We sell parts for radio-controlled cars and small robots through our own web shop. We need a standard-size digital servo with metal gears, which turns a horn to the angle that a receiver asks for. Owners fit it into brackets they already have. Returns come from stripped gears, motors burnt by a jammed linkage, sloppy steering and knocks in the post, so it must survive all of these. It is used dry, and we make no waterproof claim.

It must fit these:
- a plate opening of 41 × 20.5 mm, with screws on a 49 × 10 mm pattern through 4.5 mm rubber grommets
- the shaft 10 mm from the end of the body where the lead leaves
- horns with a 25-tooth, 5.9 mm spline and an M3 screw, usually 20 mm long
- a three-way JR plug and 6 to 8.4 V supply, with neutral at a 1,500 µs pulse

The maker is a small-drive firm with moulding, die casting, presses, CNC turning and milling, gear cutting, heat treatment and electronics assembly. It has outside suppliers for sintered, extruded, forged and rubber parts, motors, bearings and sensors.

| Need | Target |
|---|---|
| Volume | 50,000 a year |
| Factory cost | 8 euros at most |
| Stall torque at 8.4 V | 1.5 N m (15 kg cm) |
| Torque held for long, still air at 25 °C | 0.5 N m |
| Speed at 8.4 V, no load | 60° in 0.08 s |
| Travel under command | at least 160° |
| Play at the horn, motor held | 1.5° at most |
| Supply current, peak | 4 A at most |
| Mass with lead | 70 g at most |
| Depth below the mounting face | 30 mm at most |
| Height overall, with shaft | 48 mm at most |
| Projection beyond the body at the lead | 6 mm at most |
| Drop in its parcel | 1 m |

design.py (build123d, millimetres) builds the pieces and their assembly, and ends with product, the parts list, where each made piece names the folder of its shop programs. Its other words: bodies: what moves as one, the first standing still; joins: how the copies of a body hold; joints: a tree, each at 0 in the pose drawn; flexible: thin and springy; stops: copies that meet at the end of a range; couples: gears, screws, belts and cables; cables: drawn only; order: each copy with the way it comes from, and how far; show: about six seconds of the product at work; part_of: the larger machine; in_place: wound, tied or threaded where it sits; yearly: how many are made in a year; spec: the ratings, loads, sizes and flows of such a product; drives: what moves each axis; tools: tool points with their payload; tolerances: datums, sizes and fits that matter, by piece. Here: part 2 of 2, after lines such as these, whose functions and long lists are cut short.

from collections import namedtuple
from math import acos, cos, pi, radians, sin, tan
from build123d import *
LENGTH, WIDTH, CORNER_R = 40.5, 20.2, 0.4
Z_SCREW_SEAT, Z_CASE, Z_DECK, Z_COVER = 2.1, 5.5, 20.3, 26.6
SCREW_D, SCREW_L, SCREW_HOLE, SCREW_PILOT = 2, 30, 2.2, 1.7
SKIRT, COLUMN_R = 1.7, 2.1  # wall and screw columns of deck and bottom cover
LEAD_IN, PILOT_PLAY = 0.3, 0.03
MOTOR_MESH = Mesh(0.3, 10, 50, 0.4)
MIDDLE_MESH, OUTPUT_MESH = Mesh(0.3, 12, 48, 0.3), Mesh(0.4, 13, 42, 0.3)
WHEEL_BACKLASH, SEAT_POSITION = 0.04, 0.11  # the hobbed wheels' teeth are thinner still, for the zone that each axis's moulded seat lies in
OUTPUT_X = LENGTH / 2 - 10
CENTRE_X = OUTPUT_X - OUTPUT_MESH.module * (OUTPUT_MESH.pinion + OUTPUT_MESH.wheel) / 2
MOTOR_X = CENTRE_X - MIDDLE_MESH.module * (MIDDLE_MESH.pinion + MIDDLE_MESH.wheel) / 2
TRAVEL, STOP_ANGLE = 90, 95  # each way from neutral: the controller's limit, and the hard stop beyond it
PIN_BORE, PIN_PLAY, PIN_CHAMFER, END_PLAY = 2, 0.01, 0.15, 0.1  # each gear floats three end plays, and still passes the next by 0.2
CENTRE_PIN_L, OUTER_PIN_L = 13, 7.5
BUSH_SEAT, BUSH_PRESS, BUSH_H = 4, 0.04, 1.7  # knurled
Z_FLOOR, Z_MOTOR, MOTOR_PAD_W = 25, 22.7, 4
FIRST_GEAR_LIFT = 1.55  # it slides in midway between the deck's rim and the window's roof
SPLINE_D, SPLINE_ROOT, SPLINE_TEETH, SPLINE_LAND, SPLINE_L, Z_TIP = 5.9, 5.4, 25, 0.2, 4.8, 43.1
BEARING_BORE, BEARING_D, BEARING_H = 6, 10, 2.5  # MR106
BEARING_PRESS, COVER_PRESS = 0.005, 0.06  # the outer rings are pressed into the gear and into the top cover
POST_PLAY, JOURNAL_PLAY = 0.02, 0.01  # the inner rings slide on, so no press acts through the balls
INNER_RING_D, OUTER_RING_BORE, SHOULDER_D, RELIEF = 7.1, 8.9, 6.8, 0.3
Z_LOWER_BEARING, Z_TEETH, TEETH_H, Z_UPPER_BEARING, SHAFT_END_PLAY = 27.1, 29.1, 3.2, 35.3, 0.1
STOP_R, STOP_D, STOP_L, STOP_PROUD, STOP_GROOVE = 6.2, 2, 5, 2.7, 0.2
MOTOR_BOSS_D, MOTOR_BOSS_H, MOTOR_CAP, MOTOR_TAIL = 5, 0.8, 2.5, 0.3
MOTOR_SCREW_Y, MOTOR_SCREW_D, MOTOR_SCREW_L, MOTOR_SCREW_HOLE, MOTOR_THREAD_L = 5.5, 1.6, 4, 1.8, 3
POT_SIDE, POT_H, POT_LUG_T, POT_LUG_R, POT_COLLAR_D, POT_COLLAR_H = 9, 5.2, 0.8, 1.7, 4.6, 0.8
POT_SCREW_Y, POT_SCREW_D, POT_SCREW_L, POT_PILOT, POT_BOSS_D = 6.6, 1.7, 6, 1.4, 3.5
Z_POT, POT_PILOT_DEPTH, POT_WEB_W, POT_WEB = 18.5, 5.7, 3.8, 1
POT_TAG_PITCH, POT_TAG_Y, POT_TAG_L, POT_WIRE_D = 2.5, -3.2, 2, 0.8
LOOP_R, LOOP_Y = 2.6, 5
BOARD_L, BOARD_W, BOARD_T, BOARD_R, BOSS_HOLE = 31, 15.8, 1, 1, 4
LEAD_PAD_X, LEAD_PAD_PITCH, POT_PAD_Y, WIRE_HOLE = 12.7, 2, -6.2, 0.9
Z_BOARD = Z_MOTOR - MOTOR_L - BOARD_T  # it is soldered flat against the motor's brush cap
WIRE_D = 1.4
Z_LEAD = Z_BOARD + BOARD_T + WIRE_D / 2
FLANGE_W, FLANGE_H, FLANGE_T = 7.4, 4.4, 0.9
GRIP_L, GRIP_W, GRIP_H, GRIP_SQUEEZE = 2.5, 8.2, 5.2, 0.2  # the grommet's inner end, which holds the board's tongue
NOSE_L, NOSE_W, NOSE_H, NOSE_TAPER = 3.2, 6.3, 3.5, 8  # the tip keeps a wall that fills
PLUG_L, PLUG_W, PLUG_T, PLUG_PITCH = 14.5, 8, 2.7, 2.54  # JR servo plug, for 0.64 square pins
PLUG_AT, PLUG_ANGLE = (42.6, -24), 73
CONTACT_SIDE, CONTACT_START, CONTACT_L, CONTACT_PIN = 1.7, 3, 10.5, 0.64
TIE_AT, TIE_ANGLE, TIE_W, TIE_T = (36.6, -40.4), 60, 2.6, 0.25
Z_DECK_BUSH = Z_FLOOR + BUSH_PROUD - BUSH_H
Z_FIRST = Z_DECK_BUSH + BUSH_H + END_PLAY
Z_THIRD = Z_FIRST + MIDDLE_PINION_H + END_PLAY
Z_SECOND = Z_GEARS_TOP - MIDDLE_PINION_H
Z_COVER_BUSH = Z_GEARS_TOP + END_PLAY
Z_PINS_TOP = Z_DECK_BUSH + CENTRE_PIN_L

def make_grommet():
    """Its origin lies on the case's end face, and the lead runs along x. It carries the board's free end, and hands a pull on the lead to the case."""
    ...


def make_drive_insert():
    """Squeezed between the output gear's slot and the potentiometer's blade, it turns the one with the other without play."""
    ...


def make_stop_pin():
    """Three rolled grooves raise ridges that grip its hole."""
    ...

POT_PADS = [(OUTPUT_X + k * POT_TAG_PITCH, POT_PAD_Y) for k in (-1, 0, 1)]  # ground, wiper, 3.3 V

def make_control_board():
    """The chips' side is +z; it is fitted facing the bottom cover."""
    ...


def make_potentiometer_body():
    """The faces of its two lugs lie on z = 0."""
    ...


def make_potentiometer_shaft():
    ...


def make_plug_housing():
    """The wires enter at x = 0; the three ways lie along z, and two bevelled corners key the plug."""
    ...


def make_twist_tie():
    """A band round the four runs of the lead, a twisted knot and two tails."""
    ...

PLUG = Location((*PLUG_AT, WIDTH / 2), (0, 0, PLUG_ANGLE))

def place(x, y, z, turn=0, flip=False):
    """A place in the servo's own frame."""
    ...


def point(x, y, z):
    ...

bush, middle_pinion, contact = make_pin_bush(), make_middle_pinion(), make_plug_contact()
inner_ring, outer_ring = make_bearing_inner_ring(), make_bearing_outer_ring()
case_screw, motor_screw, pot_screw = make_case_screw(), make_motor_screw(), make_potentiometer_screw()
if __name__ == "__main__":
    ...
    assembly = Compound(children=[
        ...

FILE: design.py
        place(OUTPUT_X + STOP_R, 0, Z_TEETH + TEETH_H + STOP_PROUD - STOP_L) * make_stop_pin(),  # Stop pin-1
        place(OUTPUT_X, 0, Z_LOWER_BEARING + BEARING_H + RELIEF) * make_drive_insert(),  # Drive insert-1
        *[place(OUTPUT_X, 0, z) * inner_ring for z in (Z_LOWER_BEARING, Z_UPPER_BEARING)],  # Bearing inner ring
        *[place(OUTPUT_X, 0, z) * outer_ring for z in (Z_LOWER_BEARING, Z_UPPER_BEARING)],  # Bearing outer ring
        place(OUTPUT_X, 0, Z_POT) * make_potentiometer_body(),  # Potentiometer body-1
        place(OUTPUT_X, 0, Z_POT) * make_potentiometer_shaft(),  # Potentiometer shaft-1
        *[place(OUTPUT_X, side * POT_SCREW_Y, Z_POT - POT_LUG_T, flip=True) * pot_screw for side in (1, -1)],  # Potentiometer screw
        place(0, 0, Z_BOARD + BOARD_T, flip=True) * make_control_board(),  # Control board-1
        place(LENGTH / 2, 0, Z_LEAD) * make_grommet(),  # Grommet-1
        PLUG * make_plug_housing(),  # Plug housing-1
        *[PLUG * Pos(CONTACT_START, 0, k * PLUG_PITCH) * contact for k in (1, 0, -1)],  # Plug contact
        Pos(*TIE_AT, WIDTH / 2) * make_twist_tie(),  # Twist tie-1
    ])


def cable(diameter, finish, points, first, last):
    """A wire through points, which leaves the first and meets the last in the given directions."""
    ways = [first, *[list((Vector(b) - Vector(p)).normalized() + (Vector(p) - Vector(a)).normalized()) for a, p, b in zip(points, points[1:], points[2:])], last]
    return {"d": diameter, "finish": finish, "through": [["case", list(p), list(Vector(w).normalized())] for p, w in zip(points, ways)]}


def through_tie(run):
    """Where one of the lead's four runs passes the tie."""
    offset = (run - 1.5) * WIRE_D
    return TIE_AT[0] + offset * sin(radians(TIE_ANGLE)), TIE_AT[1] - offset * cos(radians(TIE_ANGLE))


# The lead's course seen from above, folded into a hank
HANK = [(30, -4), (35.7, -4.8), (39.7, -8.9), (41.3, -14.5), (40.6, -20.4), (39.3, -26), (37.5, -32.6), through_tie(0), (30.9, -45.1), (26.6, -50.9),
        (23.2, -56.6), (21.6, -62.2), (21.9, -67), (24.6, -69.8), (27.8, -68.8), (29.8, -65.3), (32, -58.8), (34.8, -49.9), through_tie(3),
        (43, -35.6), (49.5, -29.4), (56.1, -23.8), (58.4, -19.3), (56.6, -15.7), (52.6, -16.2), (48.4, -20.3), (44.3, -27.8), (40.6, -35.2), through_tie(2),
        (33.3, -49.7), (30.6, -58.2), (28.4, -64.8), (26.9, -67.5), (24.8, -68.2), (23.2, -66), (24.1, -59.5), (27.6, -52), (32.1, -45.8), through_tie(1), (39.4, -32.6)]


def lead_wire(k, finish):
    """From its pad through the grommet and the hank to its contact; k counts from the middle wire."""
    inside = [point(LEAD_PAD_X, k * LEAD_PAD_PITCH, Z_LEAD)]
    inside += [point(LENGTH / 2 + x, k * WIRE_D, Z_LEAD) for x in (-SKIRT - GRIP_L, -SKIRT, 0, FLANGE_T + NOSE_L + 0.3)]
    outside = [(x, y, WIDTH / 2 + k * WIRE_D) for x, y in HANK]
    in_plug = [tuple((PLUG * Pos(x, 0, k * PLUG_PITCH)).position) for x in (-1, 1, CONTACT_START)]
    return cable(WIRE_D, finish, inside + outside + in_plug, (1, 0, 0), (cos(radians(PLUG_ANGLE)), sin(radians(PLUG_ANGLE)), 0))


def potentiometer_wire(x, y, finish):
    """From its tag to its pad by a service loop: the wire reaches 20 out of the middle case, where it is soldered in view, and folds as the board goes in."""
    z_tag, r = Z_POT - POT_LUG_T - POT_TAG_L, LOOP_R
    out, back = [0, 0, 1], [0, 0, -1]
    course = [(POT_TAG_Y, z_tag, BELOW), (POT_TAG_Y + r, z_tag - r, out), (LOOP_Y, z_tag - r, out), (LOOP_Y + r, z_tag - 2 * r, BELOW),
              (LOOP_Y, z_tag - 3 * r, back), (y + r, z_tag - 3 * r, back), (y, z_tag - 4 * r, BELOW), (y, Z_BOARD + BOARD_T, BELOW)]
    return {"d": POT_WIRE_D, "finish": finish, "through": [["case", point(x, across, z), way] for across, z, way in course]}


def made(folder, material, finish):
    return {"folder": folder, "material": material, "finish": finish}


def axis_seats(z_piece, *seats):
    """Round seats that set the gears' centres, each by its x, the level where it begins and its diameter."""
    return {"features": [{"at": [x, 0, z + 2 * LEAD_IN - z_piece], "d": d, "position": SEAT_POSITION} for x, z, d in seats]}


def copies(name, count):
    return [f"{name}-{k + 1}" for k in range(count)]


ABOVE, BELOW = [0, -1, 0], [0, 1, 0]  # along the shaft: from the spline's side, and from the bottom cover's
NYLON, BRASS, SHEET_BRASS = "PA6-GF30", "brass C360", "brass C260"
GEAR_STEEL = "case-hardening steel 16MnCr5"
MOTOR = "brushed DC servo motor 16 x 18 with knurled 1.5 mm shaft, 8.4 V, 37000 rpm, 1.3 ohm, 2.1 mN m/A"
POT = "servo potentiometer 9 mm, 5k linear, 220 deg between its own stops, keyed collar, shaft's flats in line with the key at mid-track"
BEARING = "ball bearing MR106, 6 x 10 x 2.5"
JR_PLUG = "JR servo plug on the supply lead, 8.4 V 3.8 A, 3-way, 2.54 mm pitch, crimp contacts"
STALL_TORQUE, SPEED, HORN_R = 1.5, 750, 20

product = {
    "name": "Standard digital servo, 15 kg cm, metal gears",
    "yearly": 50000,
    "part_of": "radio-controlled model or small robot",
    "pieces": {
        "Gear deck": made("gear_deck", NYLON, "#232527 plastic"),
        "Middle case": made("middle_case", "aluminium 6063-T6", "#c4262e anodised aluminium"),
        "Bottom cover": made("bottom_cover", NYLON, "#232527 plastic"),
        "Top cover": made("top_cover", NYLON, "#232527 plastic"),
        "Label": made("label", "PET", "#e04a38 plastic"),  # its print warns that the case gets hot
        "Grommet": made("grommet", "rubber NBR", "black rubber"),
        "Pin bush": made("pin_bush", BRASS, "brass"),
        "Centre pin": made("centre_pin", "bearing steel 100Cr6", "steel"),
        "Outer pin": made("outer_pin", "bearing steel 100Cr6", "steel"),
        "Motor pinion": made("motor_pinion", BRASS, "brass"),
        "First wheel": made("first_wheel", SHEET_BRASS, "brass"),
        "Second wheel": made("second_wheel", BRASS, "brass"),
        "Third wheel": made("third_wheel", GEAR_STEEL, "steel"),
        "Middle pinion": made("middle_pinion", GEAR_STEEL, "steel"),
        "Third pinion": made("third_pinion", GEAR_STEEL, "steel"),
        "Output gear": made("output_gear", GEAR_STEEL, "steel"),
        "Drive insert": made("drive_insert", "TPU", "white plastic"),
        "Control board": made("control_board", "FR4", "red"),
        "Case screw": {"bought": f"TAPPING {SCREW_D}x{SCREW_L}", "finish": "zinc steel"},
        "Motor screw": {"bought": f"ISO7045 M{MOTOR_SCREW_D}x{MOTOR_SCREW_L}"},  # bought with a locking patch on the thread
        "Potentiometer screw": {"bought": f"TAPPING {POT_SCREW_D}x{POT_SCREW_L}"},
        "Stop pin": {"bought": f"grooved pin DIN 1473, {STOP_D} x {STOP_L}, alloy steel of 40 HRC", "material": "steel", "finish": "steel", "grams": 0.1},
        "Motor case": {"bought": MOTOR, "material": "steel", "finish": "zinc steel", "grams": 17.5,
                       "threads": [{"male": False, "d": MOTOR_SCREW_D, "pitch": 0.35, "from": [0, y, 0], "to": [0, y, -MOTOR_THREAD_L]} for y in (MOTOR_SCREW_Y, -MOTOR_SCREW_Y)]},
        "Motor rotor": {"bought": MOTOR, "material": "steel", "finish": "steel", "grams": 0.4},
        "Potentiometer body": {"bought": POT, "material": "PBT", "finish": "black plastic", "grams": 1},
        "Potentiometer shaft": {"bought": POT, "material": "brass", "finish": "brass", "grams": 0.6},
        "Bearing inner ring": {"bought": BEARING, "material": "steel", "finish": "steel", "grams": 0.2},
        "Bearing outer ring": {"bought": BEARING, "material": "steel", "finish": "steel", "grams": 0.4},
        "Plug housing": {"bought": JR_PLUG, "material": "PA6", "finish": "black plastic", "grams": 0.2},
        "Plug contact": {"bought": JR_PLUG, "material": "phosphor bronze", "finish": "gold", "grams": 0.08},
        "Twist tie": {"bought": "twist tie, gold foil on wire, 60 long", "material": "PET", "finish": "gold", "grams": 0.1, "flexible": True},
    },
    "bodies": {  # each gear pin is shut in between two snug seats and is counted with the case
        "case": ["Gear deck-1"],
        "output": ["Output gear-1", "Stop pin-1", "Drive insert-1", "Bearing outer ring-1", "Bearing inner ring-2", "Potentiometer shaft-1"],
        "third gear": ["Third wheel-1", "Third pinion-1"],
        "second gear": ["Second wheel-1", "Middle pinion-2"],
        "first gear": ["First wheel-1", "Middle pinion-1"],
        "rotor": ["Motor rotor-1", "Motor pinion-1"],
    },
    "joins": [
        ["Pin bush-1", "Gear deck-1", "press"], ["Pin bush-2", "Top cover-1", "press"], ["Pin bush-3", "Top cover-1", "press"],
        ["Motor pinion-1", "Motor rotor-1", "press"], ["Middle pinion-1", "First wheel-1", "press"],
        ["Middle pinion-2", "Second wheel-1", "press"], ["Third pinion-1", "Third wheel-1", "press"],
        ["Stop pin-1", "Output gear-1", "press"], ["Bearing outer ring-1", "Output gear-1", "press"], ["Bearing outer ring-2", "Top cover-1", "press"],
        ["Drive insert-1", "Output gear-1", "press"], ["Potentiometer shaft-1", "Drive insert-1", "press"],
        ["Control board-1", "Motor case-1", "solder"], ["Control board-1", "Grommet-1", "press"],
        ["Label-1", "Top cover-1", "glue"],
    ],
    # The output's range is that between its hard stops. The controller keeps 5 degrees short of them, and a receiver asks for about 60 each way.
    # With the motor held, teeth (0.4), pins (0.5) and bearing fits (0.1) leave the output 1 degree of play.
    "joints": [
        {"name": "output", "type": "hinge", "on": "case", "moves": "output", "at": point(OUTPUT_X, 0, Z_UPPER_BEARING), "axis": ABOVE, "range": [-STOP_ANGLE, STOP_ANGLE]},
        {"name": "third gear", "type": "hinge", "on": "case", "moves": "third gear", "at": point(CENTRE_X, 0, Z_THIRD), "axis": ABOVE},
        {"name": "second gear", "type": "hinge", "on": "case", "moves": "second gear", "at": point(MOTOR_X, 0, Z_SECOND), "axis": ABOVE},
        {"name": "first gear", "type": "hinge", "on": "case", "moves": "first gear", "at": point(CENTRE_X, 0, Z_FIRST), "axis": ABOVE},
        {"name": "rotor", "type": "hinge", "on": "case", "moves": "rotor", "at": point(MOTOR_X, 0, Z_MOTOR), "axis": ABOVE},
    ],
    "stops": [{"joint": "output", "at": end, "between": ["Stop pin-1", "Top cover-1"]} for end in (-STOP_ANGLE, STOP_ANGLE)],
    "couples": [
        {"follows": "third gear", "drive": "output", "ratio": -OUTPUT_MESH.wheel / OUTPUT_MESH.pinion, "between": ["Third pinion-1", "Output gear-1"]},
        {"follows": "second gear", "drive": "third gear", "ratio": -MIDDLE_MESH.wheel / MIDDLE_MESH.pinion, "between": ["Middle pinion-2", "Third wheel-1"]},
        {"follows": "first gear", "drive": "second gear", "ratio": -MIDDLE_MESH.wheel / MIDDLE_MESH.pinion, "between": ["Middle pinion-1", "Second wheel-1"]},
        {"follows": "rotor", "drive": "first gear", "ratio": -MOTOR_MESH.wheel / MOTOR_MESH.pinion, "between": ["Motor pinion-1", "First wheel-1"]},
    ],
    "tolerances": {
        "Gear deck": axis_seats(Z_DECK, (CENTRE_X, Z_DECK_BUSH, BUSH_SEAT), (OUTPUT_X, Z_LOWER_BEARING, BEARING_BORE - POST_PLAY),
                                (MOTOR_X, Z_PINS_TOP - OUTER_PIN_L, PIN_BORE), (MOTOR_X, Z_MOTOR, MOTOR_BOSS_D)),
        "Top cover": axis_seats(Z_COVER, (CENTRE_X, Z_COVER_BUSH, BUSH_SEAT), (OUTPUT_X, Z_UPPER_BEARING, BEARING_D - COVER_PRESS),
                                (MOTOR_X, Z_COVER_BUSH, BUSH_SEAT)),
    },
    # Torque: the controller limits the motor to 3.8 A; x 2.1 mN m/A x 258 x 80% = 1.65 N m, and 1.5 if the grease's friction is 40% higher.
    # Speed: 26000 rpm / 258 = 600 degrees a second at 6 V; at 8.4 V full pulses give 37000 rpm / 258 = 860.
    # Heat: 0.5 N m takes 1.15 A; the warm winding loses 2.3 W and the board 0.5 W. At 19 K/W from the case to still air of 25 C,
    # and 10 K/W from the winding to the case, the case settles at 77 C and the winding at 100 C.
    "drives": [{"joint": "output", "by": ["Motor case-1", "Motor rotor-1"], "rated": STALL_TORQUE / 3, "peak": STALL_TORQUE, "speed": SPEED, "brake": False}],
    "tools": [{"on": "Output gear-1", "at": point(OUTPUT_X + HORN_R, 0, Z_TIP), "payload_kg": 2.5}],  # the end of the user's horn, which isn't drawn
    # Supply rail: 6 to 8.4 V from the receiver, 3.5 A at stall on 6 V and 2.5 A on 8.4 V, by the red and brown wires (22 AWG) to J1.
    # A run-up draws up to 3.8 A. Chip fuse F1, 4 A, follows J1 ahead of all else, and opens within 5 s at 8 A.
    # Logic rail: 3.3 V, 10 mA, from regulator U2 to controller U1 and the potentiometer.
    # Motor: H-bridge Q1 to Q4 (5 A), by its two tabs soldered through the board; one timer chops both low sides.
    # Current and heat: shunt R8 and thermistor R11 go to the controller's converter. It falls back to 1.2 A after 2 s of stall, and further from 80 C.
    # Potentiometer: three wires to the board; its wiper goes to the converter, and the bridge shuts off if that is lost. Neutral is stored at the test.
    # Command: the orange wire, through R7 to the controller's other timer. There is no brake, fan or stop button.
    "cables": [
        lead_wire(1, "#5a3532 plastic"), lead_wire(0, "#c01f2c plastic"), lead_wire(-1, "#ee8a22 plastic"),
        *[potentiometer_wire(*pad, finish) for pad, finish in zip(POT_PADS, ("black plastic", "white plastic", "red plastic"))],
    ],
    # The deck is turned twice: upright after the potentiometer, and back once the top cover shuts the gears in.
    # The lead is threaded through the grommet, soldered and glued to the board before that goes in. Teeth and pins get PTFE grease (friction 0.08),
    # and thermal paste fills the gap between the motor and its seat
    "order": [
        {"put": ["Gear deck-1"]},
        {"put": ["Potentiometer body-1", "Potentiometer shaft-1"], "from": BELOW, "travel": 16},
        {"put": copies("Potentiometer screw", 2), "from": BELOW, "travel": 8},
        {"put": ["Pin bush-1"], "from": ABOVE, "travel": 10},
        {"put": ["Outer pin-1"], "from": ABOVE, "travel": 10},
        {"group": "first gear", "steps": [{"put": ["First wheel-1"]}, {"put": ["Middle pinion-1"], "from": ABOVE, "travel": 5}]},
        {"put": ["@first gear"], "path": [[0, -FIRST_GEAR_LIFT, 0], [0, 0, 22]]},
        {"put": ["Centre pin-1"], "from": ABOVE, "travel": 14},
        {"group": "motor", "steps": [{"put": ["Motor case-1", "Motor rotor-1"]}, {"put": ["Motor pinion-1"], "from": ABOVE, "travel": 5}]},
        {"put": ["@motor"], "from": BELOW, "travel": 12},
        {"put": copies("Motor screw", 2), "from": ABOVE, "travel": 16},
        {"group": "second gear", "steps": [{"put": ["Second wheel-1"]}, {"put": ["Middle pinion-2"], "from": ABOVE, "travel": 5}]},
        {"put": ["@second gear"], "from": ABOVE, "travel": 12},
        {"group": "output", "steps": [
            {"put": ["Output gear-1"]},
            {"put": ["Stop pin-1"], "from": ABOVE, "travel": 14},
            {"put": ["Drive insert-1"], "from": BELOW, "travel": 7},
            {"put": ["Bearing inner ring-1", "Bearing outer ring-1"], "from": BELOW, "travel": 5}]},
        {"put": ["@output"], "from": ABOVE, "travel": 12},
        {"group": "third gear", "steps": [{"put": ["Third wheel-1"]}, {"put": ["Third pinion-1"], "from": BELOW, "travel": 7}]},
        {"put": ["@third gear"], "from": ABOVE, "travel": 16},
        {"group": "top cover", "steps": [
            {"put": ["Top cover-1"]},
            {"put": ["Pin bush-2", "Pin bush-3"], "from": BELOW, "travel": 14},
            {"put": ["Bearing inner ring-2", "Bearing outer ring-2"], "from": BELOW, "travel": 14}]},
        {"put": ["@top cover"], "from": ABOVE, "travel": 20},
        {"put": ["Label-1"], "from": ABOVE, "travel": 8},
        {"put": ["Middle case-1"], "from": BELOW, "travel": 22},
        {"group": "board", "steps": [{"put": ["Control board-1"]}, {"put": ["Grommet-1"], "from": [1, 0, 0], "travel": 4}]},
        {"put": ["@board"], "from": BELOW, "travel": 12},
        {"put": ["Bottom cover-1"], "from": BELOW, "travel": 8},
        {"put": copies("Case screw", 4), "from": BELOW, "travel": 34},
        {"put": ["Plug housing-1", *copies("Plug contact", 3)], "from": [0, 0, 1], "travel": 20},  # it comes crimped to the lead
        {"put": ["Twist tie-1"], "in_place": "tied"},
    ],
    "show": [
        {"move": {"output": 60}, "seconds": 1}, {"move": {"output": -60}, "seconds": 1.5},
        {"move": {"output": TRAVEL}, "seconds": 1.5}, {"move": {"output": -TRAVEL}, "seconds": 1.5}, {"move": {"output": 0}, "seconds": 1},
    ],
    # The watts are those of a stall at the current limit, 8.4 V x 2.5 A, which the controller allows for 2 s. A run-up takes up to 32 W for some milliseconds.
    "spec": {"grams": 62, "volts": 8.4, "watts": 21,
             "loads": [{"joint": "output", "newton_metres": STALL_TORQUE}],
             "mates": [["Output gear-1", "M3"]]},
}
